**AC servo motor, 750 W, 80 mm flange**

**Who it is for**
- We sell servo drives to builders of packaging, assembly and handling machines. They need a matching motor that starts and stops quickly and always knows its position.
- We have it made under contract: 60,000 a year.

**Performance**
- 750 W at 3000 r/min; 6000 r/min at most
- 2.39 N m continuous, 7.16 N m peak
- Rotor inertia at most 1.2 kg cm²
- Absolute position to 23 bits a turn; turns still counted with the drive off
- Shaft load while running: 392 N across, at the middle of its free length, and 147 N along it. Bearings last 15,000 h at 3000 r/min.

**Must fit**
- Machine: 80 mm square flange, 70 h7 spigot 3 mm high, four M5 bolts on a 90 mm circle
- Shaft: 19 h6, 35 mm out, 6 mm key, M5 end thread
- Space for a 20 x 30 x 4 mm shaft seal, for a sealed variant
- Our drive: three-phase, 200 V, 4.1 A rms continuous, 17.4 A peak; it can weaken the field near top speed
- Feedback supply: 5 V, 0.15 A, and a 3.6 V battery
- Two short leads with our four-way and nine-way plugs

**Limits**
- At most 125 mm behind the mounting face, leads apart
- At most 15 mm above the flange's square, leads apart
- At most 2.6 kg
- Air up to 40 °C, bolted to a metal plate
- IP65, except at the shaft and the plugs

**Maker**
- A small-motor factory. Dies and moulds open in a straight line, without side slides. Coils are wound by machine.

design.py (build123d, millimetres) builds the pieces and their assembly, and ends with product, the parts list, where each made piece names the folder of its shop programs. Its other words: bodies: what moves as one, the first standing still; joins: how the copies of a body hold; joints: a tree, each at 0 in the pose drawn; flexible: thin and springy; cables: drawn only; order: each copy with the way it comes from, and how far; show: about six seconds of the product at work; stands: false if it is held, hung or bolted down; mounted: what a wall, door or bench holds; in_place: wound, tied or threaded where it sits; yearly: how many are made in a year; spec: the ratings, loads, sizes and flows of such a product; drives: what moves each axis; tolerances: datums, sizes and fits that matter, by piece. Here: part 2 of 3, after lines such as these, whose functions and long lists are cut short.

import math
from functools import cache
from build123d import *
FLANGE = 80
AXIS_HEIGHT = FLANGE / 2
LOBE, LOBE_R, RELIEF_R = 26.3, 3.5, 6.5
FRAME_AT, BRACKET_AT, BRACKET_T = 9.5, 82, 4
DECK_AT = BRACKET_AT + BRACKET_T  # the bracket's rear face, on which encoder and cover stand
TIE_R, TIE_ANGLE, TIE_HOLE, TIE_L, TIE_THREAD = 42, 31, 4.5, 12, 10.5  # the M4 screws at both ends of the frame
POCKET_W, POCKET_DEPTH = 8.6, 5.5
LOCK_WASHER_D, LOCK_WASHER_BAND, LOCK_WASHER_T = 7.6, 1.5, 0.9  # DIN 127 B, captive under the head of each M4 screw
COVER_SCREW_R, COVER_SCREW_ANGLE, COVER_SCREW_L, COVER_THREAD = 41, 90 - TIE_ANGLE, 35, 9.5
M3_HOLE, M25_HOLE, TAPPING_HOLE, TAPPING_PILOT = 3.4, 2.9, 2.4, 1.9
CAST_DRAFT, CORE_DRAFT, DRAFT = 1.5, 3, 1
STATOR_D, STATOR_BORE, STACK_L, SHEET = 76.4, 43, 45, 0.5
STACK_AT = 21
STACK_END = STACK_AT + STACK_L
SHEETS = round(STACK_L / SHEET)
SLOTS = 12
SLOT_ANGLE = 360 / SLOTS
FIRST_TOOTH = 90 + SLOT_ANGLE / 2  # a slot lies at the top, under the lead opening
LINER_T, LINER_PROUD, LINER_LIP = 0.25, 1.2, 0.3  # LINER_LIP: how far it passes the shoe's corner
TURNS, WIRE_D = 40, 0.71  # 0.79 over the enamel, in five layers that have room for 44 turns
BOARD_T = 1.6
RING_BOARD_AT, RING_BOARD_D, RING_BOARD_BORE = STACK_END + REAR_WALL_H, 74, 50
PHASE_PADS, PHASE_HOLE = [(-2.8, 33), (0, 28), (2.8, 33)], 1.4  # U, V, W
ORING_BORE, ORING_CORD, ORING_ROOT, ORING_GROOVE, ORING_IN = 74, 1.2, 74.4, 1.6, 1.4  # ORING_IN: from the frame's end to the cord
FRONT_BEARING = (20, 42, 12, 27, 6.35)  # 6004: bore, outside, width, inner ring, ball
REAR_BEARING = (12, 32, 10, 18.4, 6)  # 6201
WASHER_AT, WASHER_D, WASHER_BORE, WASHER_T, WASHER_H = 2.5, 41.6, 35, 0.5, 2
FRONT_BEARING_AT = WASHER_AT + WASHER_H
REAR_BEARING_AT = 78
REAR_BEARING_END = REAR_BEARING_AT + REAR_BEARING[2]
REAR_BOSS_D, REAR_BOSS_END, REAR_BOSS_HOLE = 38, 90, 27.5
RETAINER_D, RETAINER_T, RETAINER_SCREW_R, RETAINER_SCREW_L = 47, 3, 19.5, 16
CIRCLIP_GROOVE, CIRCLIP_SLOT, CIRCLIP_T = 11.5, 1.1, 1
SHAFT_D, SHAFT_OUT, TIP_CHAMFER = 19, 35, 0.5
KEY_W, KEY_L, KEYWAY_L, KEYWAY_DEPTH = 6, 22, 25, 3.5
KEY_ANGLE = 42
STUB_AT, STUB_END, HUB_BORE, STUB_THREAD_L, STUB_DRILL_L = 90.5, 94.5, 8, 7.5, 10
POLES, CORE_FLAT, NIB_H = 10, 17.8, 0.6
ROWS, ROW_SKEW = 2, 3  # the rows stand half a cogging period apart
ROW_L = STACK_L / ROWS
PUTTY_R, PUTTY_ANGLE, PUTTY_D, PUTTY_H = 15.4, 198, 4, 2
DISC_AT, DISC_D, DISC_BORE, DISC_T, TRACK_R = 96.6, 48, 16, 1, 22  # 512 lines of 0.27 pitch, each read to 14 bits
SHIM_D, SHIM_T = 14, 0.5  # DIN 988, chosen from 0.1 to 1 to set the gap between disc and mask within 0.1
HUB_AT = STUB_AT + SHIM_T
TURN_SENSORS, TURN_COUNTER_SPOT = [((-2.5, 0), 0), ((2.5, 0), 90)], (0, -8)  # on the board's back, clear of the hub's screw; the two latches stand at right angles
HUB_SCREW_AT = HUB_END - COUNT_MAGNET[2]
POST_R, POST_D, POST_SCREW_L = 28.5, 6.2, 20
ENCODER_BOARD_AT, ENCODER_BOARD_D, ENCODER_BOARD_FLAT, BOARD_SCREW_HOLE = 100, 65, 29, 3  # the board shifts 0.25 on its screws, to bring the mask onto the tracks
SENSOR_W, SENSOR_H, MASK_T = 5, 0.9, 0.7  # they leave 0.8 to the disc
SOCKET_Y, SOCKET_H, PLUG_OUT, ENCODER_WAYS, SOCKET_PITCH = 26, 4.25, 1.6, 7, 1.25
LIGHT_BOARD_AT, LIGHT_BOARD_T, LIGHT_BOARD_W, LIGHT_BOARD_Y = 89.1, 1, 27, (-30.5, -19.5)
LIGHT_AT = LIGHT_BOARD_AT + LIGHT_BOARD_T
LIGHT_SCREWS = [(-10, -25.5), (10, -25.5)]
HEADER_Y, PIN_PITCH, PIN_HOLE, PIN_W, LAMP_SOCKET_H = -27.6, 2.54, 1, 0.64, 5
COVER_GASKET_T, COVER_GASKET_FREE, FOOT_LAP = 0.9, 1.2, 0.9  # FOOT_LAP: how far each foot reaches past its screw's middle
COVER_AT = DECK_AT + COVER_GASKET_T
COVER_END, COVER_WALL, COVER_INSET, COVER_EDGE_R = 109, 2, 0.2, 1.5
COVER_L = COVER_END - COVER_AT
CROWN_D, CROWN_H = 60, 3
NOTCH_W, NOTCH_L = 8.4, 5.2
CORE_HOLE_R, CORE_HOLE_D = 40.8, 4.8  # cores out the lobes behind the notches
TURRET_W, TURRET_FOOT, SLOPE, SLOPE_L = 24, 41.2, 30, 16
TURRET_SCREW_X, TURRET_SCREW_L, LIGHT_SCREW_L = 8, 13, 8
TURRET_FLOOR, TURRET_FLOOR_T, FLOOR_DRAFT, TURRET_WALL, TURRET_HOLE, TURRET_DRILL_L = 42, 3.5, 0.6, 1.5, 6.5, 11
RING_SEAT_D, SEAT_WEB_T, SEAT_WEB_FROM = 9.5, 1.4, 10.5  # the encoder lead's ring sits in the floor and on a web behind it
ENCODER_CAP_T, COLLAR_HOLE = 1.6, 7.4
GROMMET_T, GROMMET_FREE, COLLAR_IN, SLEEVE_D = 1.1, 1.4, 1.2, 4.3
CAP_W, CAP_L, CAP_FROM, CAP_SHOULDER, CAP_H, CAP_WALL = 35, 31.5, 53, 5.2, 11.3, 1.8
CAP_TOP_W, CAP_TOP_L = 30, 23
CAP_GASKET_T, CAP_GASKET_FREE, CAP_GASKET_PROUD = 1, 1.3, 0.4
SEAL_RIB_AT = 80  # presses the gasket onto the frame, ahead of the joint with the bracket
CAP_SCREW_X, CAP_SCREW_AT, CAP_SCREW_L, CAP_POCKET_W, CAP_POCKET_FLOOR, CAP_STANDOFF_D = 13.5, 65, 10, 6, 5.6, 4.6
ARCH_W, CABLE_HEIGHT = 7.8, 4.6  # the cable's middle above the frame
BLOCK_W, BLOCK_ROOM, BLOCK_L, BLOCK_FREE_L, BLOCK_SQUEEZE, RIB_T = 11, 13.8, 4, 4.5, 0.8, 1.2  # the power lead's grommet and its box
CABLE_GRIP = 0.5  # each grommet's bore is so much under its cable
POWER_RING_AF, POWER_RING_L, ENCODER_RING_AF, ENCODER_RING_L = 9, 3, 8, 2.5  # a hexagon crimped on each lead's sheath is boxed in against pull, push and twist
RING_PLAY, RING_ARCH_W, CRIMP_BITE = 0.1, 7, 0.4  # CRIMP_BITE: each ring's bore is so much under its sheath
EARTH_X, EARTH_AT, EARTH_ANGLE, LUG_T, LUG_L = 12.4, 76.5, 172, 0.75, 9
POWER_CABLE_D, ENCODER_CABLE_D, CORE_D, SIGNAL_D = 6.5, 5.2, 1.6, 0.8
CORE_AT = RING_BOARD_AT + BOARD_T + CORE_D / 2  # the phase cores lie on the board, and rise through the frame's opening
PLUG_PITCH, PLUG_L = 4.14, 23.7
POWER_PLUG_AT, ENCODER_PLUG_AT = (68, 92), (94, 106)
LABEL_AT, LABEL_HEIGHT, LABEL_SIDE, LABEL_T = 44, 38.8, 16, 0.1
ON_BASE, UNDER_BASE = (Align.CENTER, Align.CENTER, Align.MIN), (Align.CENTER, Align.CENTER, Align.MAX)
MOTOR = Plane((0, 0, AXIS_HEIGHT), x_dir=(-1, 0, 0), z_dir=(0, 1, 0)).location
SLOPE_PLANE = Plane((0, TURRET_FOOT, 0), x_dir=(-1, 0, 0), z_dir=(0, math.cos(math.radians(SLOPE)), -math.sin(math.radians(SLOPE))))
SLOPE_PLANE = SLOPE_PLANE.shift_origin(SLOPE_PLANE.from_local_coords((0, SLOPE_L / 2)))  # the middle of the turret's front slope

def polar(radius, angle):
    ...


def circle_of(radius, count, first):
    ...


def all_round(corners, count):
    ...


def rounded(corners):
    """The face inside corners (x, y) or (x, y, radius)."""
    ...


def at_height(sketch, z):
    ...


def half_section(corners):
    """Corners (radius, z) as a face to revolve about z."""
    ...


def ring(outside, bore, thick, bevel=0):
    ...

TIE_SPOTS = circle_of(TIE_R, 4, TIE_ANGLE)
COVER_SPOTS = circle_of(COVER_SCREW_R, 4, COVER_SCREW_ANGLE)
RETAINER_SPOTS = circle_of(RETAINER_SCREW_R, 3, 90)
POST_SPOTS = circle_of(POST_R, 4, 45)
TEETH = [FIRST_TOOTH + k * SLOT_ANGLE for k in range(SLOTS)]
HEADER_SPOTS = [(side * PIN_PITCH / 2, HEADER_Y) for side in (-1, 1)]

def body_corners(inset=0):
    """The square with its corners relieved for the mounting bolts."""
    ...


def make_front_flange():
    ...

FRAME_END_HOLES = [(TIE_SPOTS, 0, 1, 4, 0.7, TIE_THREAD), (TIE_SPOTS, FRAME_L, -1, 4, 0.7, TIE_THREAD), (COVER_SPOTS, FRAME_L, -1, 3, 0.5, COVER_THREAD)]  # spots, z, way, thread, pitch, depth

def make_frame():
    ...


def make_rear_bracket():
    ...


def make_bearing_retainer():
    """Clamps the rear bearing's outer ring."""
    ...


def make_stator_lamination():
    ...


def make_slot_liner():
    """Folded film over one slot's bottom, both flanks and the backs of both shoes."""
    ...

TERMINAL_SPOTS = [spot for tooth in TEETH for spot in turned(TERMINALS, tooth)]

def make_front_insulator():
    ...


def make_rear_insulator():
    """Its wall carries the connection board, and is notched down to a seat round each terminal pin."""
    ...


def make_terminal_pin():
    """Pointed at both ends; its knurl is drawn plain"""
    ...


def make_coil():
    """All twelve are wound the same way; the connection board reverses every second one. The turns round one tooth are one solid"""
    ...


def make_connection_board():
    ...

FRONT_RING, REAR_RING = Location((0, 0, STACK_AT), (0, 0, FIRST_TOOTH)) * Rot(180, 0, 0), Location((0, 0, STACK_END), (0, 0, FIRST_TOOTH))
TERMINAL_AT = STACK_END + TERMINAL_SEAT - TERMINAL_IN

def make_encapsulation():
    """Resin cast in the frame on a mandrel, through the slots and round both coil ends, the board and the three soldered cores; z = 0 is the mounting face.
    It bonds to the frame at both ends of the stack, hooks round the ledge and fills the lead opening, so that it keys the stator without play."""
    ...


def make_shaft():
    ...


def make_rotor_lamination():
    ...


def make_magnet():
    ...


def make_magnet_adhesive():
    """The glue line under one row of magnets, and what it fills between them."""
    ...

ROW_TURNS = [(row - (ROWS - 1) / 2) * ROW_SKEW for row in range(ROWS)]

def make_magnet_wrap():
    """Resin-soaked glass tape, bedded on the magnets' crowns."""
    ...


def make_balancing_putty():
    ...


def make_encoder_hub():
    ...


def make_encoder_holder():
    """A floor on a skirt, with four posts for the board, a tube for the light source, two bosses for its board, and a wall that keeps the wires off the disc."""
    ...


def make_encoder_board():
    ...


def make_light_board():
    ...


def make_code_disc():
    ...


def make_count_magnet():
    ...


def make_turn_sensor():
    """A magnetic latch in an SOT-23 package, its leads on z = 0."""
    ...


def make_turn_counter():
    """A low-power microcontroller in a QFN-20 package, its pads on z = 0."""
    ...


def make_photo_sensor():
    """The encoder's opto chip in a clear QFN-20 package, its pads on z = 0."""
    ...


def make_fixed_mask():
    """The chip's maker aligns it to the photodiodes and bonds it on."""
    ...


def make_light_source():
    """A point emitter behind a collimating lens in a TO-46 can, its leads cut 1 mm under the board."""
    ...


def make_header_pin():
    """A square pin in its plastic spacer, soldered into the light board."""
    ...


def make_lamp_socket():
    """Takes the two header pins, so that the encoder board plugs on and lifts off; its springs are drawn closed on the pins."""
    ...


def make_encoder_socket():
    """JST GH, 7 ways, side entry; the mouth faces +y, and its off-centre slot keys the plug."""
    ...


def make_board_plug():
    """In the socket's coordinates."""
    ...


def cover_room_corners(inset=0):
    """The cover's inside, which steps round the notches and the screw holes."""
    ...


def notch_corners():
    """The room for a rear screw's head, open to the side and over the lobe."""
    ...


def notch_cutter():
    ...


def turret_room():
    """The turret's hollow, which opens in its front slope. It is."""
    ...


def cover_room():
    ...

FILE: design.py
@cache
def cover_moulding():
    run, rise = polar(SLOPE_L, SLOPE)
    back = TURRET_FOOT + rise - (COVER_L - run) * math.tan(math.radians(SLOPE))
    with BuildPart() as turret:
        with BuildSketch(Plane.ZY):
            Polygon((0, FLANGE / 2 - 2.5), (COVER_L, FLANGE / 2 - 2.5), (COVER_L, back), (run, TURRET_FOOT + rise), (0, TURRET_FOOT), align=None)
        extrude(amount=TURRET_W, both=True)
        with BuildSketch():
            Rectangle(TURRET_W, 2 * FLANGE)
        extrude(amount=COVER_L + 1, taper=DRAFT, mode=Mode.INTERSECT)
    with BuildPart() as cover:
        extrude(rounded(body_corners(COVER_INSET)), amount=COVER_L, taper=DRAFT)
        fillet(cover.edges().group_by(Axis.Z)[-1], COVER_EDGE_R)
        with Locations((0, 0, COVER_L)):
            Cone(CROWN_D / 2, CROWN_D / 2 - CROWN_H, CROWN_H, align=ON_BASE)
        add(turret.part)
        for cutter in (cover_room(), notch_cutter(), turret_room()):
            add(cutter, mode=Mode.SUBTRACT)
        with Locations([(x, y, NOTCH_L) for x, y in circle_of(CORE_HOLE_R, 4, TIE_ANGLE)]):
            Cone(CORE_HOLE_D / 2, CORE_HOLE_D / 2 - 0.25, COVER_L - COVER_WALL - NOTCH_L, align=ON_BASE, mode=Mode.SUBTRACT)
        with BuildSketch():  # feet, on which the screws pull the cover down; they set the gasket's squeeze
            with PolarLocations(0, 4):
                with Locations(tuple(v - FOOT_LAP for v in COVER_SPOTS[0])):
                    Rectangle(10, 10, align=Align.MIN)
            add(rounded(body_corners(COVER_INSET)), mode=Mode.INTERSECT)
            with Locations(COVER_SPOTS):
                Circle(M3_HOLE / 2 + 0.2, mode=Mode.SUBTRACT)
        extrude(amount=-COVER_GASKET_T)
        with Locations(COVER_SPOTS):
            Cone(M3_HOLE / 2 + 0.2, M3_HOLE / 2 - 0.05, COVER_L, align=ON_BASE, mode=Mode.SUBTRACT)
    return cover.part


POINT = 1 / math.tan(math.radians(59))  # a drill's point, for each millimetre of radius
TURRET_HOLES = [(0, TURRET_HOLE, 11), (0, RING_SEAT_D, COLLAR_IN + ENCODER_RING_L - (RING_SEAT_D - ENCODER_RING_AF) / 2 * POINT),
                *[(side * TURRET_SCREW_X, TAPPING_PILOT, TURRET_DRILL_L) for side in (-1, 1)]]  # x, diameter, depth


def make_rear_cover():
    with BuildPart() as cover:
        add(cover_moulding())
        for x, d, depth in TURRET_HOLES:
            hole = revolve(half_section([(0, 1), (d / 2, 1), (d / 2, -depth), (0, -depth - d / 2 * POINT)]), Axis.Z, mode=Mode.PRIVATE)
            add(SLOPE_PLANE.location * Pos(x, 0) * hole, mode=Mode.SUBTRACT)
    return cover.part


def cover_gasket_outlines():
    """The gasket's outer and inner corners: it follows the cover's rim, inside the notches, the feet and the screws."""
    side, lobe, (x, y, _) = FLANGE / 2 - COVER_INSET / 2, LOBE - COVER_INSET / 2, notch_corners()[0]
    screw_x, screw_y = (v - M3_HOLE / 2 for v in COVER_SPOTS[0])
    quarter = [(side, y, 0.5), (x, y, NOTCH_W / 2), (x, lobe), (lobe, lobe, x - lobe - 0.2), (lobe, screw_y, 0.5), (screw_x, screw_y, M3_HOLE / 2), (screw_x, side, 0.5)]
    return all_round(quarter, 4), cover_room_corners(1.4)


def make_cover_gasket():
    """Drawn at its free thickness."""
    outer, inner = cover_gasket_outlines()
    with BuildPart() as gasket:
        with BuildSketch():
            add(rounded(outer))
            add(rounded(inner), mode=Mode.SUBTRACT)
        extrude(amount=COVER_GASKET_FREE)
    return gasket.part


def cap_sleeves():
    """Round each screw, and drawn inward to a flat beside the lead's ring."""
    with BuildSketch() as sleeves:
        SlotCenterToCenter(2 * TURRET_SCREW_X, SLEEVE_D)
        Rectangle(ENCODER_RING_AF + RING_PLAY, 2 * SLEEVE_D, mode=Mode.SUBTRACT)
    return sleeves.sketch


def make_encoder_cap():
    """The front half of the turret's roof; z = 0 is the turret's slope. Two sleeves stand on the turret's floor, set the gasket's squeeze, and keep the lead's ring from turning."""
    set_back, top, bolt = GROMMET_T * math.tan(math.radians(SLOPE)), GROMMET_T + ENCODER_CAP_T, TAPPING_HOLE / 2
    floor = Plane(SLOPE_PLANE.location.inverse() * Location((0, TURRET_FLOOR, 0), (-90 - FLOOR_DRAFT, 0, 0)))
    with BuildPart() as cap:
        for z, width, length in ((GROMMET_T, TURRET_W, SLOPE_L - 2 * set_back), (top, TURRET_W - 0.2, SLOPE_L - 2 * set_back * top / GROMMET_T)):
            with BuildSketch(Plane.XY.offset(z)):
                RectangleRounded(width, length, 0.6)
        loft(ruled=True)
        extrude(at_height(cap_sleeves(), GROMMET_T), amount=-7, taper=DRAFT * 0.6)
        with Locations([(side * TURRET_SCREW_X, 0, GROMMET_T) for side in (-1, 1)]):
            Cone(bolt + 0.07, bolt, 7, align=UNDER_BASE, mode=Mode.SUBTRACT)
            Cylinder(bolt, ENCODER_CAP_T, align=ON_BASE, mode=Mode.SUBTRACT)
        split(bisect_by=floor, keep=Keep.TOP)
        Hole(COLLAR_HOLE / 2)
    return cap.part


def make_encoder_grommet():
    """Gasket and cable sleeve in one, drawn at its free thickness and bore."""
    low = (GROMMET_T - GROMMET_FREE) / 2
    with BuildPart() as grommet:
        with BuildSketch(Plane.XY.offset(low)):
            RectangleRounded(TURRET_W - 0.4, SLOPE_L - 1, 0.6)
            add(cap_sleeves(), mode=Mode.SUBTRACT)
        extrude(amount=GROMMET_FREE)
        with Locations((0, 0, -COLLAR_IN)):
            Cylinder(COLLAR_HOLE / 2, COLLAR_IN + GROMMET_T + ENCODER_CAP_T + 0.6, align=ON_BASE)
        Hole((ENCODER_CABLE_D - CABLE_GRIP) / 2)
    return grommet.part


CAP_SCREWS = [(side * CAP_SCREW_X, CAP_SCREW_AT - CAP_FROM) for side in (-1, 1)]


def cap_body(inset=0):
    """Upright to the shoulder, then sloping in at the sides and the rear. The cap's origin is the middle of its front edge, y to the rear."""
    lean = math.tan(math.radians(DRAFT))
    shoulder, top = CAP_SHOULDER - 0.4 * inset, CAP_H - inset
    with BuildPart() as body:
        for z, width, length in ((0, CAP_W - 2 * inset, CAP_L - inset), (shoulder, CAP_W - 2 * (inset + shoulder * lean), CAP_L - inset - shoulder * lean), (top, CAP_TOP_W - 1.4 * inset, CAP_TOP_L - 0.45 * inset)):
            front = inset + z * lean
            with BuildSketch(Plane.XY.offset(z)):
                with Locations((0, (front + length) / 2)):
                    RectangleRounded(width, length - front, 0.6)
        loft(ruled=True)
    return body.part


RING_FROM = CAP_WALL + BLOCK_L + RIB_T + RING_PLAY  # the power lead's ring, behind the cap's front
RING_TO = RING_FROM + POWER_RING_L


def arch_cutter(ahead=1):
    """The cable's arch through the front wall, and a closer one through the ribs on both sides of the ring."""
    high = CABLE_HEIGHT - CAP_GASKET_T
    with BuildPart() as arch:
        for width, start, end in ((ARCH_W, -ahead, CAP_WALL + 1), (RING_ARCH_W, CAP_WALL + 1, RING_TO + RIB_T + 1)):
            with BuildSketch(Plane.XZ.offset(-start)):
                with Locations((0, high)):
                    Circle(width / 2)
                Polygon((-width / 2 - 0.2, 0), (width / 2 + 0.2, 0), (width / 2, high), (-width / 2, high), align=None)
            extrude(amount=start - end)
    return arch.part


def cap_pockets(grow=0):
    with BuildSketch() as pockets:
        with Locations([(x + math.copysign(CAP_POCKET_W / 2, x), y) for x, y in CAP_SCREWS]):
            SlotCenterToCenter(CAP_POCKET_W, CAP_POCKET_W + 2 * grow)
    return pockets.sketch


CAP_TOP = Plane.XY.offset(CAP_H).rotated((0, 180, 0))  # looking down


def cap_room():
    """The cap's inside, round the screw pockets, the ribs that box in the grommet and the lead's ring, and the sealing rib. It is."""
    with BuildPart() as room:
        add(cap_body(CAP_WALL))
        extrude(CAP_TOP * cap_pockets(1.7), amount=CAP_H, taper=DRAFT, mode=Mode.SUBTRACT)
        with BuildSketch(CAP_TOP):
            Rectangle(BLOCK_ROOM + 2 * RIB_T + 0.2, CAP_WALL + BLOCK_L + RIB_T + 0.1, align=(Align.CENTER, Align.MIN))
            Rectangle(BLOCK_ROOM - 0.2, CAP_WALL + BLOCK_L - 0.1, align=(Align.CENTER, Align.MIN), mode=Mode.SUBTRACT)
            with Locations((0, SEAL_RIB_AT - CAP_FROM - 0.1)):
                Rectangle(CAP_W + 2, RIB_T + 0.2, align=(Align.CENTER, Align.MIN))
            with Locations((0, RING_TO)):
                Rectangle(2 * CAP_SCREW_X, RIB_T + 0.2, align=(Align.CENTER, Align.MIN))
        extrude(amount=CAP_H, taper=DRAFT * 0.6, mode=Mode.SUBTRACT)
        with BuildSketch(CAP_TOP):  # they stand over the ring's upper flat, and the frame under its lower one
            with Locations([(side * 2, (RING_FROM + RING_TO) / 2) for side in (-1, 1)]):
                Rectangle(RIB_T, POWER_RING_L + RIB_T)
        extrude(amount=CAP_GASKET_T + CAP_H - CABLE_HEIGHT - POWER_RING_AF / 2 - RING_PLAY, taper=DRAFT, mode=Mode.SUBTRACT)
    return room.part


def make_power_cap():
    with BuildPart() as cap:
        add(cap_body())
        add(cap_room(), mode=Mode.SUBTRACT)
        add(arch_cutter(), mode=Mode.SUBTRACT)
        extrude(CAP_TOP * cap_pockets(0.1), amount=CAP_H - CAP_POCKET_FLOOR, taper=DRAFT, mode=Mode.SUBTRACT)
        with Locations(CAP_SCREWS):
            Cone(CAP_STANDOFF_D / 2, CAP_STANDOFF_D / 2 + 0.1, CAP_GASKET_T, align=UNDER_BASE)
            Hole(M25_HOLE / 2)
    return cap.part


def make_cap_gasket():
    """The white base under the power cap, with a saddle that closes the arch under the cable; z = 0 is the frame's top, drawn at its free thickness."""
    low = (CAP_GASKET_T - CAP_GASKET_FREE) / 2
    with BuildPart() as gasket:
        with BuildSketch(Plane.XY.offset(low)):
            with Locations((0, CAP_L / 2)):
                RectangleRounded(CAP_W + 2 * CAP_GASKET_PROUD, CAP_L + 2 * CAP_GASKET_PROUD, 1)
            with Locations((0, CAP_WALL)):
                RectangleRounded(CAP_W - 2 * CAP_WALL - 0.4, SEAL_RIB_AT - CAP_FROM - CAP_WALL - 0.3, 1, align=(Align.CENTER, Align.MIN), mode=Mode.SUBTRACT)
            with Locations(CAP_SCREWS):
                Circle(4.3)
                Circle(CAP_STANDOFF_D / 2 + 0.15, mode=Mode.SUBTRACT)
        extrude(amount=CAP_GASKET_FREE)
        with Locations((0, 0.2, 0)):
            Box(ARCH_W + 0.1, CAP_WALL - 0.2, 2.6, align=(Align.CENTER, Align.MIN, Align.MIN))
        with BuildSketch(Plane.XZ.offset(1)):
            with Locations((0, CABLE_HEIGHT)):
                Circle(POWER_CABLE_D / 2 + 0.05)
        extrude(amount=-4, mode=Mode.SUBTRACT)
    return gasket.part


BLOCK_H = CAP_GASKET_T + CAP_H - CAP_WALL + BLOCK_SQUEEZE


def make_power_grommet():
    """The cap squeezes this block onto the frame, against its front wall and round the cable."""
    with BuildPart() as block:
        with BuildSketch():
            RectangleRounded(BLOCK_W, BLOCK_H, 0.6, align=(Align.CENTER, Align.MIN))
            with Locations((0, CABLE_HEIGHT)):
                Circle((POWER_CABLE_D - CABLE_GRIP) / 2, mode=Mode.SUBTRACT)
        extrude(amount=BLOCK_FREE_L)
        chamfer(block.faces().sort_by(Axis.Z)[0].outer_wire().edges() + block.faces().sort_by(Axis.Z)[-1].outer_wire().edges(), 0.4)
    return block.part


# ---------------------------------------------------------------- standard parts

def socket_screw(d, length):
    """ISO 4762, M4."""
    with BuildPart() as screw:
        revolve(half_section([(0, -length), (d / 2 - 0.45, -length), (d / 2, 0.48 - length), (d / 2, 0), (3.5, 0), (3.5, d - 0.4), (3.15, d), (0, d)]), Axis.Z)
        with BuildSketch(Plane.XY.offset(d)):
            RegularPolygon(1.5, 6, major_radius=False)
        extrude(amount=-2.2, mode=Mode.SUBTRACT)
    return screw.part


PAN_HEADS = {2.2: (4.2, 1.8), 2.5: (5, 2.1), 3: (5.6, 2.4)}  # diameter and height


def pan_screw(d, length, point=0.35):
    """ISO 7045, or a tapping screw with a longer point."""
    head, high = PAN_HEADS[d]
    with BuildPart() as screw:
        revolve(half_section([(0, -length), (max(d / 2 - point, 0.2), -length), (d / 2, point - length), (d / 2, 0), (head / 2, 0), (head / 2, high, 0.55 * high), (0, high)]), Axis.Z)
        with BuildSketch(Plane.XY.offset(high)):
            Rectangle(0.55 * head, 0.13 * head)
            Rectangle(0.13 * head, 0.55 * head)
        extrude(amount=-0.55 * high, mode=Mode.SUBTRACT)
    return screw.part


def bearing_inner(bore, outside, width, ring_d, ball):
    with BuildPart() as inner:
        revolve(half_section([(bore / 2 + 0.6, 0), (ring_d / 2, 0), (ring_d / 2, width), (bore / 2 + 0.6, width), (bore / 2, width - 0.6), (bore / 2, 0.6)]), Axis.Z)
        with Locations((0, 0, width / 2)):
            Torus((bore + outside) / 4, ball / 2 + 0.04, mode=Mode.SUBTRACT)  # the raceway
    return inner.part


def bearing_outer(bore, outside, width, ring_d, ball):
    """The outer ring with both seals, the cage and the balls as one solid"""
    r, land, lip = outside / 2, (bore + outside - ring_d) / 2 + 0.4, ring_d / 2 + 0.1
    half = [(lip, 0.3), (land + 0.6, 0.3), (land + 0.6, 0), (r - 0.3, 0), (r, 0.3)]
    with BuildPart() as outer:
        revolve(half_section([*half, *[(x, width - z) for x, z in half[::-1]]]), Axis.Z)
        with Locations((0, 0, width / 2)):
            Torus((bore + outside) / 4, ball / 2)
    return outer.part


def make_wave_washer():
    """Three waves, at its working height; 3.2 high when free."""
    wave = (WASHER_H - WASHER_T) / 2
    rims = [Edge.make_spline([(*polar(d / 2, a), wave + wave * math.cos(math.radians(3 * a))) for a in range(0, 360, 10)], periodic=True) for d in (WASHER_BORE, WASHER_D)]
    with BuildPart() as washer:
        extrude(Face.make_surface_from_curves(*rims), amount=WASHER_T, dir=(0, 0, 1))
    return washer.part


def make_circlip():
    """DIN 471, 12 x 1."""
    inner, band, lug, gap, wide, hole = CIRCLIP_GROOVE / 2, 1.8, 3.3, 3.3, 3.4, 1.7
    across = (gap + wide) / 2
    with BuildPart() as clip:
        with BuildSketch():
            with Locations((0, 0.2 * band)):
                Circle(inner + 0.8 * band)
            with Locations((-across, -0.6 * inner), (across, -0.6 * inner)):
                Rectangle(wide, inner + lug, align=(Align.CENTER, Align.MAX))
            Circle(inner + lug, mode=Mode.INTERSECT)
            Circle(inner, mode=Mode.SUBTRACT)
            Rectangle(gap, inner + 2 * lug, align=(Align.CENTER, Align.MAX), mode=Mode.SUBTRACT)
            down = math.sqrt((inner + lug - hole) ** 2 - across**2)
            with Locations((-across, -down), (across, -down)):
                Circle(hole / 2, mode=Mode.SUBTRACT)
        extrude(amount=CIRCLIP_T)
    return clip.part


def make_key():
    """DIN 6885 B; x points away from the shaft's axis."""
    with BuildPart() as key:
        Box(KEY_W, KEY_W, KEY_L, align=(Align.MIN, Align.CENTER, Align.MIN))
        chamfer(key.edges().filter_by(Axis.Z), 0.3)
    return key.part


def make_lock_washer():
    """Pressed flat."""
    with BuildPart() as washer:
        add(ring(LOCK_WASHER_D, LOCK_WASHER_D - 2 * LOCK_WASHER_BAND, LOCK_WASHER_T))
        with Locations(Location((LOCK_WASHER_D / 2, 0, LOCK_WASHER_T / 2), (30, 0, 0))):
            Box(LOCK_WASHER_D / 2, 0.3, 4 * LOCK_WASHER_T, mode=Mode.SUBTRACT)
    return washer.part


def make_o_ring():
    with BuildPart() as o_ring:
        Torus((ORING_BORE + ORING_CORD) / 2, ORING_CORD / 2)
    return o_ring.part


def make_earth_lug():
    with BuildPart() as lug:
        with BuildSketch():
            Circle(2.85)
            Rectangle(4.8, 2.8, align=(Align.MIN, Align.CENTER))
            Circle(1.6, mode=Mode.SUBTRACT)
        extrude(amount=LUG_T)
        with BuildSketch(Plane.YZ.offset(4.2)):
            with Locations((0, 1.65)):
                Circle(1.65)
                Circle(0.9, mode=Mode.SUBTRACT)
        extrude(amount=LUG_L - 4.2)
    return lug.part


def crimp_ring(flats, length, sheath):
    """As crimped into a lead's sheath, to a hexagon with its corners along x."""
    corner, bevel = flats / math.sqrt(3), (flats / math.sqrt(3) - flats / 2) * POINT
    with BuildPart() as crimped:
        with BuildSketch():
            RegularPolygon(corner, 6)
        extrude(amount=length)
        bore = (sheath - CRIMP_BITE) / 2
        revolve(half_section([(bore, 0), (flats / 2 - 0.05, 0), (corner + 0.05, bevel + 0.06), (corner + 0.05, length), (bore, length)]), Axis.Z, mode=Mode.INTERSECT)
    return crimped.part


def plug_width(rows):
    return rows * PLUG_PITCH + 1.5


def lead_plug(rows):
    """A latching plug with rows x rows crimp contacts, lying on z = 0; the lead enters its boot at y = 0. Housing, contacts and boot are one solid"""
    side, boot = plug_width(rows), 12
    with BuildPart() as plug:
        with BuildSketch(Plane.XZ):
            with Locations((0, side / 2)):
                RectangleRounded(8, 8, 3.5)
        with BuildSketch(Plane.XZ.offset(-boot)):
            with Locations((0, side / 2)):
                RectangleRounded(side, side, 0.8)
        loft(ruled=True)
        with BuildSketch(Plane.XZ.offset(-boot)):
            with Locations((0, side / 2)):
                RectangleRounded(side, side, 0.8)
        extrude(amount=-PLUG_L * 0.6)
        with BuildSketch(Plane.XZ.offset(-boot - PLUG_L * 0.6)):
            with Locations((0, side / 2)):
                with GridLocations(PLUG_PITCH, PLUG_PITCH, rows, rows):
                    RectangleRounded(3.4, 3.4, 0.8)
                    Circle(1.1, mode=Mode.SUBTRACT)
        extrude(amount=-PLUG_L * 0.4)
        with BuildSketch(Plane.YZ):  # the latch, which also keys the plug
            Polygon((boot + 8, side), (boot + 10, side), (boot + 10, side + 1.4), (boot + 19, side + 1.4), (boot + 19, side + 0.6), (boot + 21.5, side + 2.6), (boot + 2, side + 2.6), (boot + 2, side + 1.4), (boot + 8, side + 1.4), align=None)
        extrude(amount=1.7, both=True)
    return plug.part


def make_power_plug():
    return lead_plug(2)


def make_encoder_plug():
    return lead_plug(3)


def make_warning_label():
    with BuildPart() as label:
        extrude(rounded([(*spot, 1) for spot in circle_of(LABEL_SIDE / math.sqrt(3), 3, 90)]), amount=LABEL_T)
    return label.part


# ---------------------------------------------------------------- places

def on_axis(z, turn=0, spot=(0, 0), flip=False):
    """A place z behind the mounting face; flip points the piece's z to the front."""
    return MOTOR * Pos(*spot, z) * Rot(0, 0, turn) * Rot(180 * flip, 0, 0)


ON_SLOPE = on_axis(COVER_AT) * SLOPE_PLANE.location
ON_TOP = Pos(0, CAP_FROM, FLANGE)
ON_SOCKET = on_axis(ENCODER_BOARD_AT + BOARD_T, spot=(0, SOCKET_Y))
ON_LUG = Location((EARTH_X, EARTH_AT, FLANGE), (0, 0, EARTH_ANGLE))
TIE_SEATS = [on_axis(z, 0, spot, flip) for z, flip in ((POCKET_DEPTH, True), (DECK_AT, False)) for spot in TIE_SPOTS]
PER_ROW = SHEETS // ROWS

if __name__ == "__main__":
    stator_lamination, rotor_lamination, slot_liner, magnet, putty = make_stator_lamination(), make_rotor_lamination(), make_slot_liner(), make_magnet(), make_balancing_putty()
    terminal_pin, lock_washer, o_ring, adhesive = make_terminal_pin(), make_lock_washer(), make_o_ring(), make_magnet_adhesive()
    frame_screw, retainer_screw, cover_screw = socket_screw(4, TIE_L), pan_screw(3, RETAINER_SCREW_L), pan_screw(3, COVER_SCREW_L)
    post_screw, cap_screw = pan_screw(2.5, POST_SCREW_L), pan_screw(2.5, CAP_SCREW_L)
    light_screw, turret_screw, header_pin = pan_screw(2.2, LIGHT_SCREW_L, 1.75), pan_screw(2.2, TURRET_SCREW_L, 1.75), make_header_pin()
    turn_sensor = make_turn_sensor()
    assembly = Compound(children=[
        on_axis(FRAME_AT) * make_frame(),  # Frame-1
        on_axis(0) * make_front_flange(),  # Front flange-1
        on_axis(BRACKET_AT) * make_rear_bracket(),  # Rear bracket-1
        *[on_axis(z) * o_ring for z in (FRAME_AT + ORING_IN, BRACKET_AT - ORING_IN)],  # O-ring
        *[seat * lock_washer for seat in TIE_SEATS],  # Lock washer
        *[seat * Pos(0, 0, LOCK_WASHER_T) * frame_screw for seat in TIE_SEATS],  # Frame screw, thread lock
        *[on_axis(STACK_AT + k * SHEET, FIRST_TOOTH) * stator_lamination for k in range(SHEETS)],  # Stator lamination
        *[on_axis(STACK_AT - LINER_PROUD, tooth + SLOT_ANGLE / 2) * slot_liner for tooth in TEETH],  # Slot liner
        MOTOR * FRONT_RING * make_front_insulator(),  # Front insulator-1
        MOTOR * REAR_RING * make_rear_insulator(),  # Rear insulator-1
        *[on_axis(TERMINAL_AT, 0, spot) * terminal_pin for spot in TERMINAL_SPOTS],  # Terminal pin
        *[on_axis(STACK_AT, tooth) * make_coil() for tooth in TEETH],  # Stator coil
        on_axis(RING_BOARD_AT) * make_connection_board(),  # Connection board-1
        on_axis(0) * make_encapsulation(),  # Stator encapsulation-1
        on_axis(0, KEY_ANGLE) * make_shaft(),  # Shaft-1
        on_axis(-SHAFT_OUT, KEY_ANGLE, polar(SHAFT_D / 2 - KEYWAY_DEPTH, KEY_ANGLE)) * make_key(),  # Key-1
        *[on_axis(STACK_AT + k * SHEET, KEY_ANGLE + ROW_TURNS[0]) * rotor_lamination for k in range(PER_ROW)],  # Rotor lamination
        *[on_axis(STACK_AT + (k + 1) * SHEET, KEY_ANGLE + ROW_TURNS[1], flip=True) * rotor_lamination for k in range(PER_ROW, SHEETS)],  # Rotor lamination
        *[on_axis(STACK_AT + row * ROW_L, KEY_ANGLE + turn) * adhesive for row, turn in enumerate(ROW_TURNS)],  # Magnet adhesive
        *[on_axis(STACK_AT + row * ROW_L, KEY_ANGLE + turn + k * 360 / POLES) * magnet for row, turn in enumerate(ROW_TURNS) for k in range(POLES)],  # Rotor magnet
        on_axis(STACK_AT, KEY_ANGLE) * make_magnet_wrap(),  # Rotor wrap-1
        *[on_axis(z, 0, polar(PUTTY_R, KEY_ANGLE + way * PUTTY_ANGLE), way > 0) * putty for z, way in ((STACK_AT, 1), (STACK_END, -1))],  # Balancing putty
        on_axis(WASHER_AT) * make_wave_washer(),  # Wave washer-1
        on_axis(FRONT_BEARING_AT) * bearing_inner(*FRONT_BEARING),  # Front bearing inner ring-1
        on_axis(FRONT_BEARING_AT) * bearing_outer(*FRONT_BEARING),  # Front bearing outer ring-1
        on_axis(REAR_BEARING_AT) * bearing_inner(*REAR_BEARING),  # Rear bearing inner ring-1
        on_axis(REAR_BEARING_AT) * bearing_outer(*REAR_BEARING),  # Rear bearing outer ring-1
        on_axis(REAR_BEARING_AT - RETAINER_T) * make_bearing_retainer(),  # Bearing retainer-1
        *[on_axis(REAR_BOSS_END, 0, spot) * retainer_screw for spot in RETAINER_SPOTS],  # Retainer screw, thread lock
        on_axis(REAR_BEARING_END) * make_circlip(),  # Circlip-1
        on_axis(STUB_AT) * ring(SHIM_D, HUB_BORE, SHIM_T),  # Shim ring-1
        on_axis(HUB_AT) * make_encoder_hub(),  # Encoder hub-1
        on_axis(DISC_AT) * make_code_disc(),  # Code disc-1
        on_axis(HUB_SCREW_AT) * make_count_magnet(),  # Turn-count magnet-1
        on_axis(HUB_SCREW_AT) * pan_screw(3, 8),  # Hub screw, thread lock-1
        on_axis(DECK_AT) * make_encoder_holder(),  # Encoder holder-1
        on_axis(LIGHT_BOARD_AT) * make_light_board(),  # Light board-1
        on_axis(LIGHT_AT, 0, (0, -TRACK_R)) * make_light_source(),  # Light source-1
        *[on_axis(LIGHT_AT, 0, spot) * header_pin for spot in HEADER_SPOTS],  # Header pin
        *[on_axis(LIGHT_BOARD_AT, 0, spot, True) * light_screw for spot in LIGHT_SCREWS],  # Light board screw
        on_axis(ENCODER_BOARD_AT) * make_encoder_board(),  # Encoder board-1
        on_axis(ENCODER_BOARD_AT, 0, (0, -TRACK_R), True) * make_photo_sensor(),  # Photo sensor-1
        on_axis(ENCODER_BOARD_AT - SENSOR_H, 0, (0, -TRACK_R), True) * make_fixed_mask(),  # Fixed mask-1
        on_axis(ENCODER_BOARD_AT, 0, (0, HEADER_Y), True) * make_lamp_socket(),  # Lamp socket-1
        *[on_axis(ENCODER_BOARD_AT + BOARD_T, turn, spot) * turn_sensor for spot, turn in TURN_SENSORS],  # Turn sensor
        on_axis(ENCODER_BOARD_AT + BOARD_T, 0, TURN_COUNTER_SPOT) * make_turn_counter(),  # Turn counter-1
        ON_SOCKET * make_encoder_socket(),  # Encoder socket-1
        ON_SOCKET * make_board_plug(),  # Board plug-1
        *[on_axis(ENCODER_BOARD_AT + BOARD_T, 0, spot) * post_screw for spot in POST_SPOTS],  # Encoder screw, thread lock
        on_axis(DECK_AT - (COVER_GASKET_FREE - COVER_GASKET_T) / 2) * make_cover_gasket(),  # Cover gasket-1
        on_axis(COVER_AT) * make_rear_cover(),  # Rear cover-1
        *[on_axis(COVER_END, 0, spot) * cover_screw for spot in COVER_SPOTS],  # Cover screw, thread lock

        ON_SLOPE * Location((0, 0, -COLLAR_IN - ENCODER_RING_L), (0, 0, 90)) * crimp_ring(ENCODER_RING_AF, ENCODER_RING_L, ENCODER_CABLE_D),  # Encoder lead ring-1
        ON_SLOPE * make_encoder_grommet(),  # Encoder grommet-1
        ON_SLOPE * make_encoder_cap(),  # Encoder cap-1
        *[ON_SLOPE * Pos(side * TURRET_SCREW_X, 0, GROMMET_T + ENCODER_CAP_T) * turret_screw for side in (-1, 1)],  # Encoder cap screw, sealant
        ON_LUG * make_earth_lug(),  # Earth lug-1
        ON_LUG * Pos(0, 0, LUG_T) * pan_screw(3, 4),  # Earth screw, thread lock-1
        ON_TOP * make_cap_gasket(),  # Cap gasket-1
        on_axis(CAP_FROM + CAP_WALL - (BLOCK_FREE_L - BLOCK_L) / 2, 0, (0, FLANGE / 2)) * make_power_grommet(),  # Power grommet-1
        on_axis(CAP_FROM + RING_TO, 0, (0, FLANGE / 2 + CABLE_HEIGHT), True) * crimp_ring(POWER_RING_AF, POWER_RING_L, POWER_CABLE_D),  # Power lead ring-1
        ON_TOP * Pos(0, 0, CAP_GASKET_T) * make_power_cap(),  # Power cap-1
        *[ON_TOP * Pos(*spot, CAP_GASKET_T + CAP_POCKET_FLOOR) * cap_screw for spot in CAP_SCREWS],  # Cap screw, thread lock
        Pos(*POWER_PLUG_AT) * make_power_plug(),  # Power plug-1
        Pos(*ENCODER_PLUG_AT) * make_encoder_plug(),  # Encoder plug-1
        on_axis(LABEL_AT, 0, (FLANGE / 2, LABEL_HEIGHT - AXIS_HEIGHT)) * Rot(0, 90, 0) * make_warning_label(),  # Warning label-1
    ])


# ---------------------------------------------------------------- the product

def copies(piece, count, first=1):
    return [f"{piece}-{k}" for k in range(first, first + count)]


def point(place, x=0, y=0, z=0):
    return [round(v, 2) for v in (place * Pos(x, y, z)).position]


def cable(d, finish, points, start=None, end=None, via=None):
    """A cable on the standing body through points; it heads along its neighbours, or as start, via and end say."""
    ways = [Vector(points[min(k + 1, len(points) - 1)]) - Vector(points[max(k - 1, 0)]) for k in range(len(points))]
    ways = [Vector(way) for way in (start or ways[0], *(via or ways[1:-1]), end or ways[-1])]
    return {"d": d, "finish": finish, "through": [["housing", list(p), [round(v, 3) for v in way.normalized()]] for p, way in zip(points, ways)]}


def thread(d, pitch, start, end):
    return {"male": False, "d": d, "pitch": pitch, "from": list(start), "to": list(end)}


FROM_REAR, FROM_FRONT, FROM_TOP = [0, 1, 0], [0, -1, 0], [0, 0, 1]
FROM_SLOPE = [0, -math.sin(math.radians(SLOPE)), math.cos(math.radians(SLOPE))]
STATOR_SHEETS, ROTOR_SHEETS = copies("Stator lamination", SHEETS), copies("Rotor lamination", SHEETS)
MAGNETS, ADHESIVES = copies("Rotor magnet", ROWS * POLES), copies("Magnet adhesive", ROWS)
LINERS, COILS, PINS, INSULATORS = copies("Slot liner", SLOTS), copies("Stator coil", SLOTS), copies("Terminal pin", 2 * SLOTS), ["Front insulator-1", "Rear insulator-1"]
BLACK, CAST = "#2b2c30 plastic", "aluminium"
OPTO_CHIP = "vernier encoder opto chip with its reticle: three tracks, amplifiers, simultaneous sampling, 14-bit interpolation, lamp control, SPI; clear QFN-20, 3.3 V"

CORE_HEIGHT = FLANGE + CABLE_HEIGHT
SHEATH_END, ENCODER_SHEATH_END = CAP_FROM + RING_TO + RIB_T + 1, -COLLAR_IN - ENCODER_RING_L - 0.5
POWER_LEAD = [(0, SHEATH_END, CORE_HEIGHT), (0, CAP_FROM + 2, CORE_HEIGHT), (0, CAP_FROM - 3, CORE_HEIGHT), (1.5, 36, 84.6), (8, 24, 84.5), (20.5, 16, 84.2), (36.5, 13, 82), (51, 14, 74.5), (61, 17, 66), (68, 21, 55),
              (72.5, 27, 43), (74.5, 35, 31), (73, 48, 19), (70, 68, 8), (*POWER_PLUG_AT, plug_width(2) / 2)]
ENCODER_LEAD = [point(ON_SLOPE, z=ENCODER_SHEATH_END), point(ON_SLOPE, z=3.5), (0.5, 83, 95.5), (3, 70, 98.3), (12, 56, 96.2), (23.5, 49, 90.5), (40, 44, 82.5), (61.5, 40, 71), (80, 38, 60.5), (93.5, 38, 51.5), (102.5, 41, 41),
                (106, 46, 31), (103.5, 53, 23), (99, 66, 15), (95, 86, 8.5), (*ENCODER_PLUG_AT, plug_width(3) / 2)]
DOWN = [0, 0, -1]
PHASE_CORES = [cable(CORE_D, colour, [point(on_axis(CORE_AT), x, y), (-x, CORE_AT, FLANGE), (-x * 0.9, CORE_AT - 5, CORE_HEIGHT + 0.6), (-x * 0.62, SHEATH_END, CORE_HEIGHT + 0.7)], FROM_TOP, FROM_FRONT, [FROM_TOP, [x * 0.08, -1, 0]])
               for (x, y), colour in zip(PHASE_PADS, ("red plastic", "white plastic", "black plastic"))]
# The earth core loops round the phase cores with 10 mm of slack to their 2, so that it is the last to come taut
EARTH_LOOP = [(-6.5, 78.4, 82.2), (-11.6, 73.8, 83), (-8.6, 69.4, 83), (-3.4, 67.6, 83), (-0.8, SHEATH_END, CORE_HEIGHT - 1.5)]
EARTH_CORE = cable(CORE_D, "green plastic", [point(ON_LUG, LUG_L - 3, 0, 1.65), point(ON_LUG, LUG_L, 0, 1.65), *EARTH_LOOP], end=[0.55, -0.85, 0],
                   via=[[*polar(1, EARTH_ANGLE), 0], [-1, 0, 0.1], FROM_FRONT, [0.94, -0.35, 0], [0.88, -0.48, 0]])
# The signal wires hang in a loop, so that the cover comes back far enough to reach their plug: (height over the axis, ..._AT, pitch, heading)
WIRE_LOOP = [(38, 97, 0.9, DOWN), (35.4, 94.4, 1, FROM_FRONT), (35.4, 90.8, 1.2, FROM_FRONT), (32.8, 88.2, SOCKET_PITCH, DOWN), (30.2, 90.8, SOCKET_PITCH, FROM_REAR), (30.2, 94, SOCKET_PITCH, FROM_REAR),
             (32.7, 100.9, SOCKET_PITCH, FROM_REAR), (30.1, 103.5, SOCKET_PITCH, DOWN)]
SIGNAL_WIRES = [cable(SIGNAL_D, f"{colour} plastic", [point(ON_SLOPE, (3 - k) * 0.65, 0.4 * (-1) ** k, ENCODER_SHEATH_END), *[point(on_axis(z), (k - 3) * pitch, y) for y, z, pitch, _ in WIRE_LOOP],
                                                      point(ON_SOCKET, (k - 3) * SOCKET_PITCH, 2.45 + PLUG_OUT - 0.8, 1.9)], [-v for v in FROM_SLOPE], DOWN, [way for *_, way in WIRE_LOOP])
                for k, colour in enumerate(("yellow", "pink", "red", "blue", "purple", "black", "white"))]

product = {
    "name": "AC servo motor, 750 W, 80 mm flange",
    "yearly": 60000,
    "pieces": {
        "Frame": {"folder": "frame", "material": "aluminium 6063-T6", "finish": "anodised aluminium",  # with the earth lug's seat and all threads masked
                  "threads": [thread(d, pitch, (x, y, z), (x, y, z + way * depth)) for spots, z, way, d, pitch, depth in FRAME_END_HOLES for x, y in spots]},
        "Front flange": {"folder": "front_flange", "material": "aluminium A380", "finish": CAST},
        "Rear bracket": {"folder": "rear_bracket", "material": "aluminium A380", "finish": CAST},
        "Bearing retainer": {"folder": "bearing_retainer", "material": "structural steel S355", "finish": "zinc steel"},
        "Stator lamination": {"folder": "stator_lamination", "material": "electrical steel M400-50A", "finish": "steel"},
        "Slot liner": {"bought": f"class F slot liner laminate, aramid paper on PET film, {LINER_T} mm, cut and folded", "material": "PET", "finish": "white plastic", "grams": 0.5},
        "Front insulator": {"folder": "front_insulator", "material": "PPS-GF40", "finish": "#e6dfc8 plastic"},
        "Rear insulator": {"folder": "rear_insulator", "material": "PPS-GF40", "finish": "#e6dfc8 plastic"},
        "Connection board": {"folder": "connection_board", "material": "FR4", "finish": "green plastic"},
        "Shaft": {"folder": "shaft", "material": "steel C45", "finish": "steel"},
        "Rotor lamination": {"folder": "rotor_lamination", "material": "electrical steel M400-50A", "finish": "steel"},
        "Encoder hub": {"folder": "encoder_hub", "material": "aluminium 6061-T6", "finish": "aluminium"},
        "Encoder holder": {"folder": "encoder_holder", "material": "PPS-GF40", "finish": "black plastic"},
        "Encoder board": {"folder": "encoder_board", "material": "FR4", "finish": "green plastic"},
        "Light board": {"folder": "light_board", "material": "FR4", "finish": "green plastic"},
        "Rear cover": {"folder": "rear_cover", "material": "PBT-GF30 V0", "finish": BLACK},
        "Cover gasket": {"folder": "cover_gasket", "material": "rubber NBR", "finish": "black rubber"},
        "Encoder cap": {"folder": "encoder_cap", "material": "PBT-GF30 V0", "finish": BLACK},
        "Encoder grommet": {"folder": "encoder_grommet", "material": "rubber NBR", "finish": "black rubber"},
        "Power cap": {"folder": "power_cap", "material": "PBT-GF30 V0", "finish": BLACK},
        "Cap gasket": {"folder": "cap_gasket", "material": "silicone", "finish": "white rubber"},
        "Power grommet": {"folder": "power_grommet", "material": "rubber NBR", "finish": "black rubber"},
        "Stator coil": {"bought": f"enamelled copper winding wire {WIRE_D} mm, class 180, {TURNS} turns", "material": "copper", "finish": "copper", "grams": 17.3},
        "Stator encapsulation": {"bought": "filled epoxy potting resin, class F", "material": "epoxy resin", "finish": "#8a6a3c plastic", "grams": 95},
        "Terminal pin": {"bought": "tinned brass terminal pin 1 x 8, pointed, with a knurled shank", "material": "brass", "finish": "tin", "grams": 0.05},
        "Rotor magnet": {"bought": "NdFeB magnet segment N45SH 10.6 x 3 x 22.5, nickel plated", "material": "NdFeB", "finish": "nickel", "grams": 4.8},
        "Magnet adhesive": {"bought": "heat-curing epoxy resin for bonding magnets, 180 C", "material": "epoxy resin", "finish": "grey plastic", "grams": 0.8},
        "Rotor wrap": {"bought": "glass-fibre banding tape with epoxy", "material": "glass fibre", "finish": "#d8cf9a plastic", "grams": 4},
        "Balancing putty": {"bought": "epoxy balancing putty", "material": "epoxy resin", "finish": "blue plastic", "grams": 0.05},
        "Front bearing inner ring": {"bought": "BEARING 6004"},
        "Front bearing outer ring": {"bought": "BEARING 6004", "finish": "blackened steel"},
        "Rear bearing inner ring": {"bought": "BEARING 6201"},
        "Rear bearing outer ring": {"bought": "BEARING 6201"},
        "Wave washer": {"bought": "wave spring washer for bearing 6004, 41.6 x 35 x 0.5, 75 N", "material": "spring steel", "finish": "bright steel", "grams": 1.558, "flexible": True},
        "Circlip": {"bought": "shaft circlip DIN 471 12 x 1, groove 11.5 x 1.1", "material": "spring steel", "finish": "blackened spring steel", "grams": 0.496},
        "Key": {"bought": "square-ended parallel key DIN6885 B 6 x 6 x 22, steel C45", "material": "steel C45", "finish": "steel", "grams": 6.2},
        "Shim ring": {"bought": "shim ring 8 x 14 x 0.5, steel, DIN 988", "material": "steel strip, cold rolled", "finish": "steel", "grams": 0.407},
        "Power lead ring": {"bought": "hexagon crimp ring for a 6.5 cable sheath, 9 x 3", "material": "brass", "finish": "tin", "grams": 1},
        "Encoder lead ring": {"bought": "hexagon crimp ring for a 5.2 cable sheath, 8 x 2.5", "material": "brass", "finish": "tin", "grams": 0.8},
        "Lock washer": {"bought": "spring lock washer M4, DIN 127 B, 4.1 x 7.6 x 0.9", "material": "spring steel", "finish": "blackened steel", "grams": 0.186},
        "O-ring": {"bought": "ORING 74x1.2", "material": "rubber NBR"},
        "Frame screw, thread lock": {"bought": "ISO4762 M4x12", "finish": "blackened steel"},
        "Retainer screw, thread lock": {"bought": "ISO7045 M3x16"},
        "Cover screw, thread lock": {"bought": "ISO7045 M3x35"},
        "Hub screw, thread lock": {"bought": "ISO7045 M3x8"},
        "Earth screw, thread lock": {"bought": "ISO7045 M3x4"},
        "Encoder screw, thread lock": {"bought": "ISO7045 M2.5x20"},
        "Cap screw, thread lock": {"bought": "ISO7045 M2.5x10"},
        "Light board screw": {"bought": "TAPPING 2.2x8"},
        "Encoder cap screw, sealant": {"bought": "TAPPING 2.2x13"},
        "Code disc": {"bought": "chrome-on-glass encoder code disc 48 x 16 x 1, 512 lines and two vernier tracks of 511 and 496", "material": "glass", "finish": "clear", "grams": 4},
        "Fixed mask": {"bought": OPTO_CHIP, "material": "glass", "finish": "clear", "grams": 0.05},
        "Turn-count magnet": {"bought": "NdFeB ring magnet 12 x 7 x 1.5, magnetised across", "material": "NdFeB", "finish": "nickel", "grams": 0.85},
        "Turn sensor": {"bought": "magnetic TMR latch that senses along its face, 3 mT, 1.8 to 5.5 V, 1.5 uA, 1 kHz, SOT-23", "material": "epoxy resin", "finish": "black plastic", "grams": 0.01},
        "Turn counter": {"bought": "low-power microcontroller, 1.8 to 5.5 V, 2 uA asleep, wakes at each change of the turn sensors, QFN-20 3 x 3", "material": "epoxy resin", "finish": "black plastic", "grams": 0.02},
        "Photo sensor": {"bought": OPTO_CHIP, "material": "epoxy resin", "finish": "clear", "grams": 0.1},
        "Light source": {"bought": "collimated point-source infrared LED for encoders, TO-46 with lens, 850 nm, 50 mA, 2 degrees", "material": "steel", "finish": "nickel", "grams": 0.3},
        "Header pin": {"bought": "header pin with spacer, 0.64 square, 11.5 long, 3 A", "material": "brass", "finish": "gold", "grams": 0.06},
        "Lamp socket": {"bought": "low pin socket, female 1x2, 2.54 mm pitch, 5 mm high, 3 A", "material": "PA6", "finish": "black plastic", "grams": 0.08},
        "Encoder socket": {"bought": "JST GH socket SM07B-GHS-TB, 7 ways, 1 A", "material": "PA6", "finish": "white plastic", "grams": 0.3},
        "Board plug": {"bought": "JST GH plug GHR-07V-S with crimp contacts, 7 ways, 1 A", "material": "PA6", "finish": "white plastic", "grams": 0.2},
        "Earth lug": {"bought": "bare crimp ring terminal M3, 0.5-1.5 mm2", "material": "copper, tinned", "finish": "tin", "grams": 0.42},
        # Each lead plug's boot is a heat-shrink sleeve that goes on after crimping, and is listed with its plug
        "Power plug": {"bought": "Mini-Universal MATE-N-LOK plug, 4 ways, 600 V 9 A, with boot", "material": "PA6", "finish": "white plastic", "grams": 4},
        "Encoder plug": {"bought": "Mini-Universal MATE-N-LOK plug, 9 ways, with boot", "material": "PA6", "finish": "white plastic", "grams": 6},
        "Warning label": {"bought": "self-adhesive hot-surface label, 15 mm triangle", "material": "PET", "finish": "#e8d21c plastic", "grams": 0.02},
    },
    "bodies": {
        "housing": ["Frame-1"],
        "rotor": ["Shaft-1", "Key-1", *ROTOR_SHEETS, *ADHESIVES, *MAGNETS, "Rotor wrap-1", *copies("Balancing putty", 2), "Front bearing inner ring-1", "Rear bearing inner ring-1", "Circlip-1",
                  "Shim ring-1", "Encoder hub-1", "Code disc-1", "Turn-count magnet-1", "Hub screw, thread lock-1"],
    },
    "joins": [
        # The sheets leave the die as stacks, interlocked by their dimples; each sheet is listed with the seat that holds its stack
        *[[sheet, "Frame-1", "press"] for sheet in STATOR_SHEETS],  # the stack is shrunk into the hot frame
        *[[coil, insulator_copy, "tie"] for coil in COILS for insulator_copy in INSULATORS],
        *[[pin, other, how] for k, pin in enumerate(PINS) for other, how in (("Rear insulator-1", "press"), (COILS[k // 2], "solder"), ("Connection board-1", "solder"))],
        *[["Stator encapsulation-1", potted, "glue"] for potted in ("Frame-1", STATOR_SHEETS[0], STATOR_SHEETS[-1], *COILS, *LINERS, *INSULATORS, "Connection board-1")],
        *[[sheet, "Shaft-1", "press"] for sheet in ROTOR_SHEETS],
        *[[ADHESIVES[k // PER_ROW], sheet, "glue"] for k, sheet in enumerate(ROTOR_SHEETS)],
        *[[magnet_copy, ADHESIVES[k // POLES], "glue"] for k, magnet_copy in enumerate(MAGNETS)],
        *[["Rotor wrap-1", magnet_copy, "glue"] for magnet_copy in MAGNETS],
        ["Balancing putty-1", ROTOR_SHEETS[0], "glue"], ["Balancing putty-2", ROTOR_SHEETS[-1], "glue"],
        ["Key-1", "Shaft-1", "press"], ["Front bearing inner ring-1", "Shaft-1", "press"], ["Rear bearing inner ring-1", "Shaft-1", "press"], ["Circlip-1", "Shaft-1", "snap"],
        ["Code disc-1", "Encoder hub-1", "glue"], ["Turn-count magnet-1", "Encoder hub-1", "glue"],
        ["Light source-1", "Light board-1", "solder"], *[[pin, "Light board-1", "solder"] for pin in copies("Header pin", 2)],
        *[[part, "Encoder board-1", "solder"] for part in ("Photo sensor-1", "Lamp socket-1", "Encoder socket-1", *copies("Turn sensor", 2), "Turn counter-1")],
        ["Board plug-1", "Encoder socket-1", "press"],  # pushed on its contacts and held by its own latch
        ["Warning label-1", "Frame-1", "glue"],
        # The lead rings, the earth lug and the plugs are crimped on cables, and so have no join to them here
    ],
    "joints": [{"name": "shaft", "type": "hinge", "on": "housing", "moves": "rotor", "at": [0, 0, AXIS_HEIGHT], "axis": FROM_FRONT}],
    "drives": [{"joint": "shaft", "by": ["Stator encapsulation-1", "Rotor wrap-1"], "rated": 2.39, "peak": 7.16, "speed": 36000, "brake": False}],
    # Motor rail: three phases of 200 V from the separate drive, 4.1 A rms and 17.4 A at the peak; power plug, power lead (4 x 0.75 mm2), red, white and black cores,
    #   connection board, three strings of four coils in star (U +1 -2 -7 +8, V -3 +4 +9 -10, W +5 -6 -11 +12). The green core goes to the earth lug on the frame.
    #   The drive has the breaker, the overcurrent trip and the stop circuit, and weakens the field near the top speed.
    # Encoder rail: 5 V, 0.15 A at most from the drive, and 3.6 V, 50 uA at most from the battery in the extension cable; encoder plug, encoder lead, seven wires (5 V, 0 V, data pair,
    #   battery pair, shield), board plug, encoder board. The board makes 3, and feeds the light source through the lamp socket and the two header pins.
    #   With the drive off, the battery feeds only the turn sensors and the turn counter.
    "cables": [
        cable(POWER_CABLE_D, "black rubber", POWER_LEAD, FROM_FRONT, FROM_REAR),
        cable(ENCODER_CABLE_D, "black rubber", ENCODER_LEAD, FROM_SLOPE, FROM_REAR),
        *PHASE_CORES, EARTH_CORE, *SIGNAL_WIRES,
    ],
    "order": [
        {"put": ["Frame-1"]},
        {"group": "stator", "steps": [
            {"put": STATOR_SHEETS[:1]},  # the die stacks the sheets
            *[{"put": [sheet], "from": FROM_REAR, "travel": 5} for sheet in STATOR_SHEETS[1:]],
            {"put": LINERS, "from": FROM_REAR, "travel": 50},
            {"put": ["Front insulator-1"], "from": FROM_FRONT, "travel": 10},
            {"put": ["Rear insulator-1"], "from": FROM_REAR, "travel": 10},
            {"put": PINS, "from": FROM_REAR, "travel": 10},
            {"put": COILS, "in_place": "wound"},  # the needle wraps start and finish round their pins, which are then dip-soldered
            {"put": ["Connection board-1"], "from": FROM_REAR, "travel": 10},
        ]},
        {"put": ["@stator"], "from": FROM_REAR, "travel": 75},  # on a mandrel whose keys enter the slot openings and turn the phase pads to the lead opening; 2 degrees is near enough
        {"put": ["Stator encapsulation-1"], "in_place": "poured"},  # under vacuum, after the three phase cores are soldered to their pads, with the frame's top holes plugged
        {"group": "bracket", "steps": [
            {"put": ["Rear bracket-1"]},
            {"put": ["O-ring-2"], "from": FROM_FRONT, "travel": 8},
            {"put": ["Rear bearing outer ring-1", "Rear bearing inner ring-1"], "from": FROM_FRONT, "travel": 15},
            {"put": ["Bearing retainer-1"], "from": FROM_FRONT, "travel": 10},
            {"put": copies("Retainer screw, thread lock", 3), "from": FROM_REAR, "travel": 18},
        ]},
        {"group": "rotor", "steps": [
            {"put": ["Shaft-1"]},
            *[{"put": [sheet], "from": FROM_REAR, "travel": 75} for sheet in ROTOR_SHEETS],  # each row is pressed on as one stack, clocked by pins in its windows
            *[{"put": [adhesive_copy], "in_place": "poured"} for adhesive_copy in ADHESIVES],  # spread on the flats, and the magnets laid into it from the side while it is wet
            {"put": MAGNETS[:POLES], "from": FROM_FRONT, "travel": 60},
            {"put": MAGNETS[POLES:], "from": FROM_REAR, "travel": 50},
            {"put": ["Rotor wrap-1"], "in_place": "wound"},
            {"put": ["Balancing putty-1"], "from": FROM_FRONT, "travel": 60},
            {"put": ["Balancing putty-2"], "from": FROM_REAR, "travel": 30},
            {"put": ["Front bearing inner ring-1", "Front bearing outer ring-1"], "from": FROM_FRONT, "travel": 55},
            {"put": ["@bracket"], "from": FROM_REAR, "travel": 25},
            {"put": ["Circlip-1"], "from": FROM_REAR, "travel": 10},
        ]},
        {"put": ["@rotor"], "from": FROM_REAR, "travel": 125},
        {"put": copies("Lock washer", 4, 5), "from": FROM_REAR, "travel": 16},  # they come captive on their screws
        {"put": copies("Frame screw, thread lock", 4, 5), "from": FROM_REAR, "travel": 16},
        {"group": "flange", "steps": [
            {"put": ["Front flange-1"]},
            {"put": ["O-ring-1"], "from": FROM_REAR, "travel": 10},
            {"put": ["Wave washer-1"], "from": FROM_REAR, "travel": 18},
        ]},
        {"put": ["@flange"], "from": FROM_FRONT, "travel": 55},
        {"put": copies("Lock washer", 4), "from": FROM_FRONT, "travel": 20},
        {"put": copies("Frame screw, thread lock", 4), "from": FROM_FRONT, "travel": 20},
        {"put": ["Earth lug-1"], "from": FROM_TOP, "travel": 10},  # the power lead comes with this lug, its grommet and its ring on it; they go in one by one here
        {"put": ["Earth screw, thread lock-1"], "from": FROM_TOP, "travel": 10},
        {"put": ["Cap gasket-1"], "from": FROM_TOP, "travel": 10},
        {"put": ["Power grommet-1"], "from": FROM_TOP, "travel": 10},
        {"put": ["Power lead ring-1"], "from": FROM_TOP, "travel": 15},
        {"put": ["Power cap-1"], "from": FROM_TOP, "travel": 15},
        {"put": copies("Cap screw, thread lock", 2), "from": FROM_TOP, "travel": 20},
        {"group": "light", "steps": [
            {"put": ["Light board-1"]},
            *[{"put": [part], "from": FROM_REAR, "travel": 16} for part in ("Light source-1", *copies("Header pin", 2))],
            {"put": ["Encoder holder-1"], "from": FROM_REAR, "travel": 22},
            {"put": copies("Light board screw", 2), "from": FROM_FRONT, "travel": 14},
        ]},
        {"put": ["@light"], "from": FROM_REAR, "travel": 15},
        {"put": ["Shim ring-1"], "from": FROM_REAR, "travel": 15},  # chosen by gauging from the holder's posts to the shaft's shoulder
        {"group": "hub", "steps": [
            {"put": ["Encoder hub-1"]},
            {"put": ["Turn-count magnet-1"], "from": FROM_REAR, "travel": 6},
        ]},
        {"put": ["@hub"], "from": FROM_REAR, "travel": 15},
        {"put": ["Hub screw, thread lock-1"], "from": FROM_REAR, "travel": 18},
        {"put": ["Code disc-1"], "from": FROM_REAR, "travel": 10},  # on wet adhesive: the shaft is turned under a camera, the track is pushed true within 0.003, and ultraviolet light cures it
        {"group": "reader", "steps": [
            {"put": ["Encoder board-1"]},
            {"put": ["Photo sensor-1", "Fixed mask-1"], "from": FROM_FRONT, "travel": 5},
            {"put": ["Lamp socket-1"], "from": FROM_FRONT, "travel": 8},
            {"put": ["Encoder socket-1", *copies("Turn sensor", 2), "Turn counter-1"], "from": FROM_REAR, "travel": 5},
        ]},
        {"put": ["@reader"], "from": FROM_REAR, "travel": 10},
        {"put": copies("Encoder screw, thread lock", 4), "from": FROM_REAR, "travel": 26},  # tightened once the board is shifted to where the three tracks read in phase; then the offsets are stored
        {"put": ["Board plug-1"], "from": FROM_TOP, "travel": 30},  # the encoder lead comes with cap, grommet and ring on it; its crimped wires pass the turret and then go into this plug
        {"put": ["Cover gasket-1"], "from": FROM_REAR, "travel": 25},
        {"put": ["Rear cover-1"], "from": FROM_REAR, "travel": 25},
        {"put": copies("Cover screw, thread lock", 4), "from": FROM_REAR, "travel": 42},
        {"put": ["Encoder lead ring-1"], "from": FROM_SLOPE, "travel": 15},
        {"put": ["Encoder grommet-1"], "from": FROM_SLOPE, "travel": 15},
        {"put": ["Encoder cap-1"], "from": FROM_SLOPE, "travel": 15},
        {"put": copies("Encoder cap screw, sealant", 2), "from": FROM_SLOPE, "travel": 18},
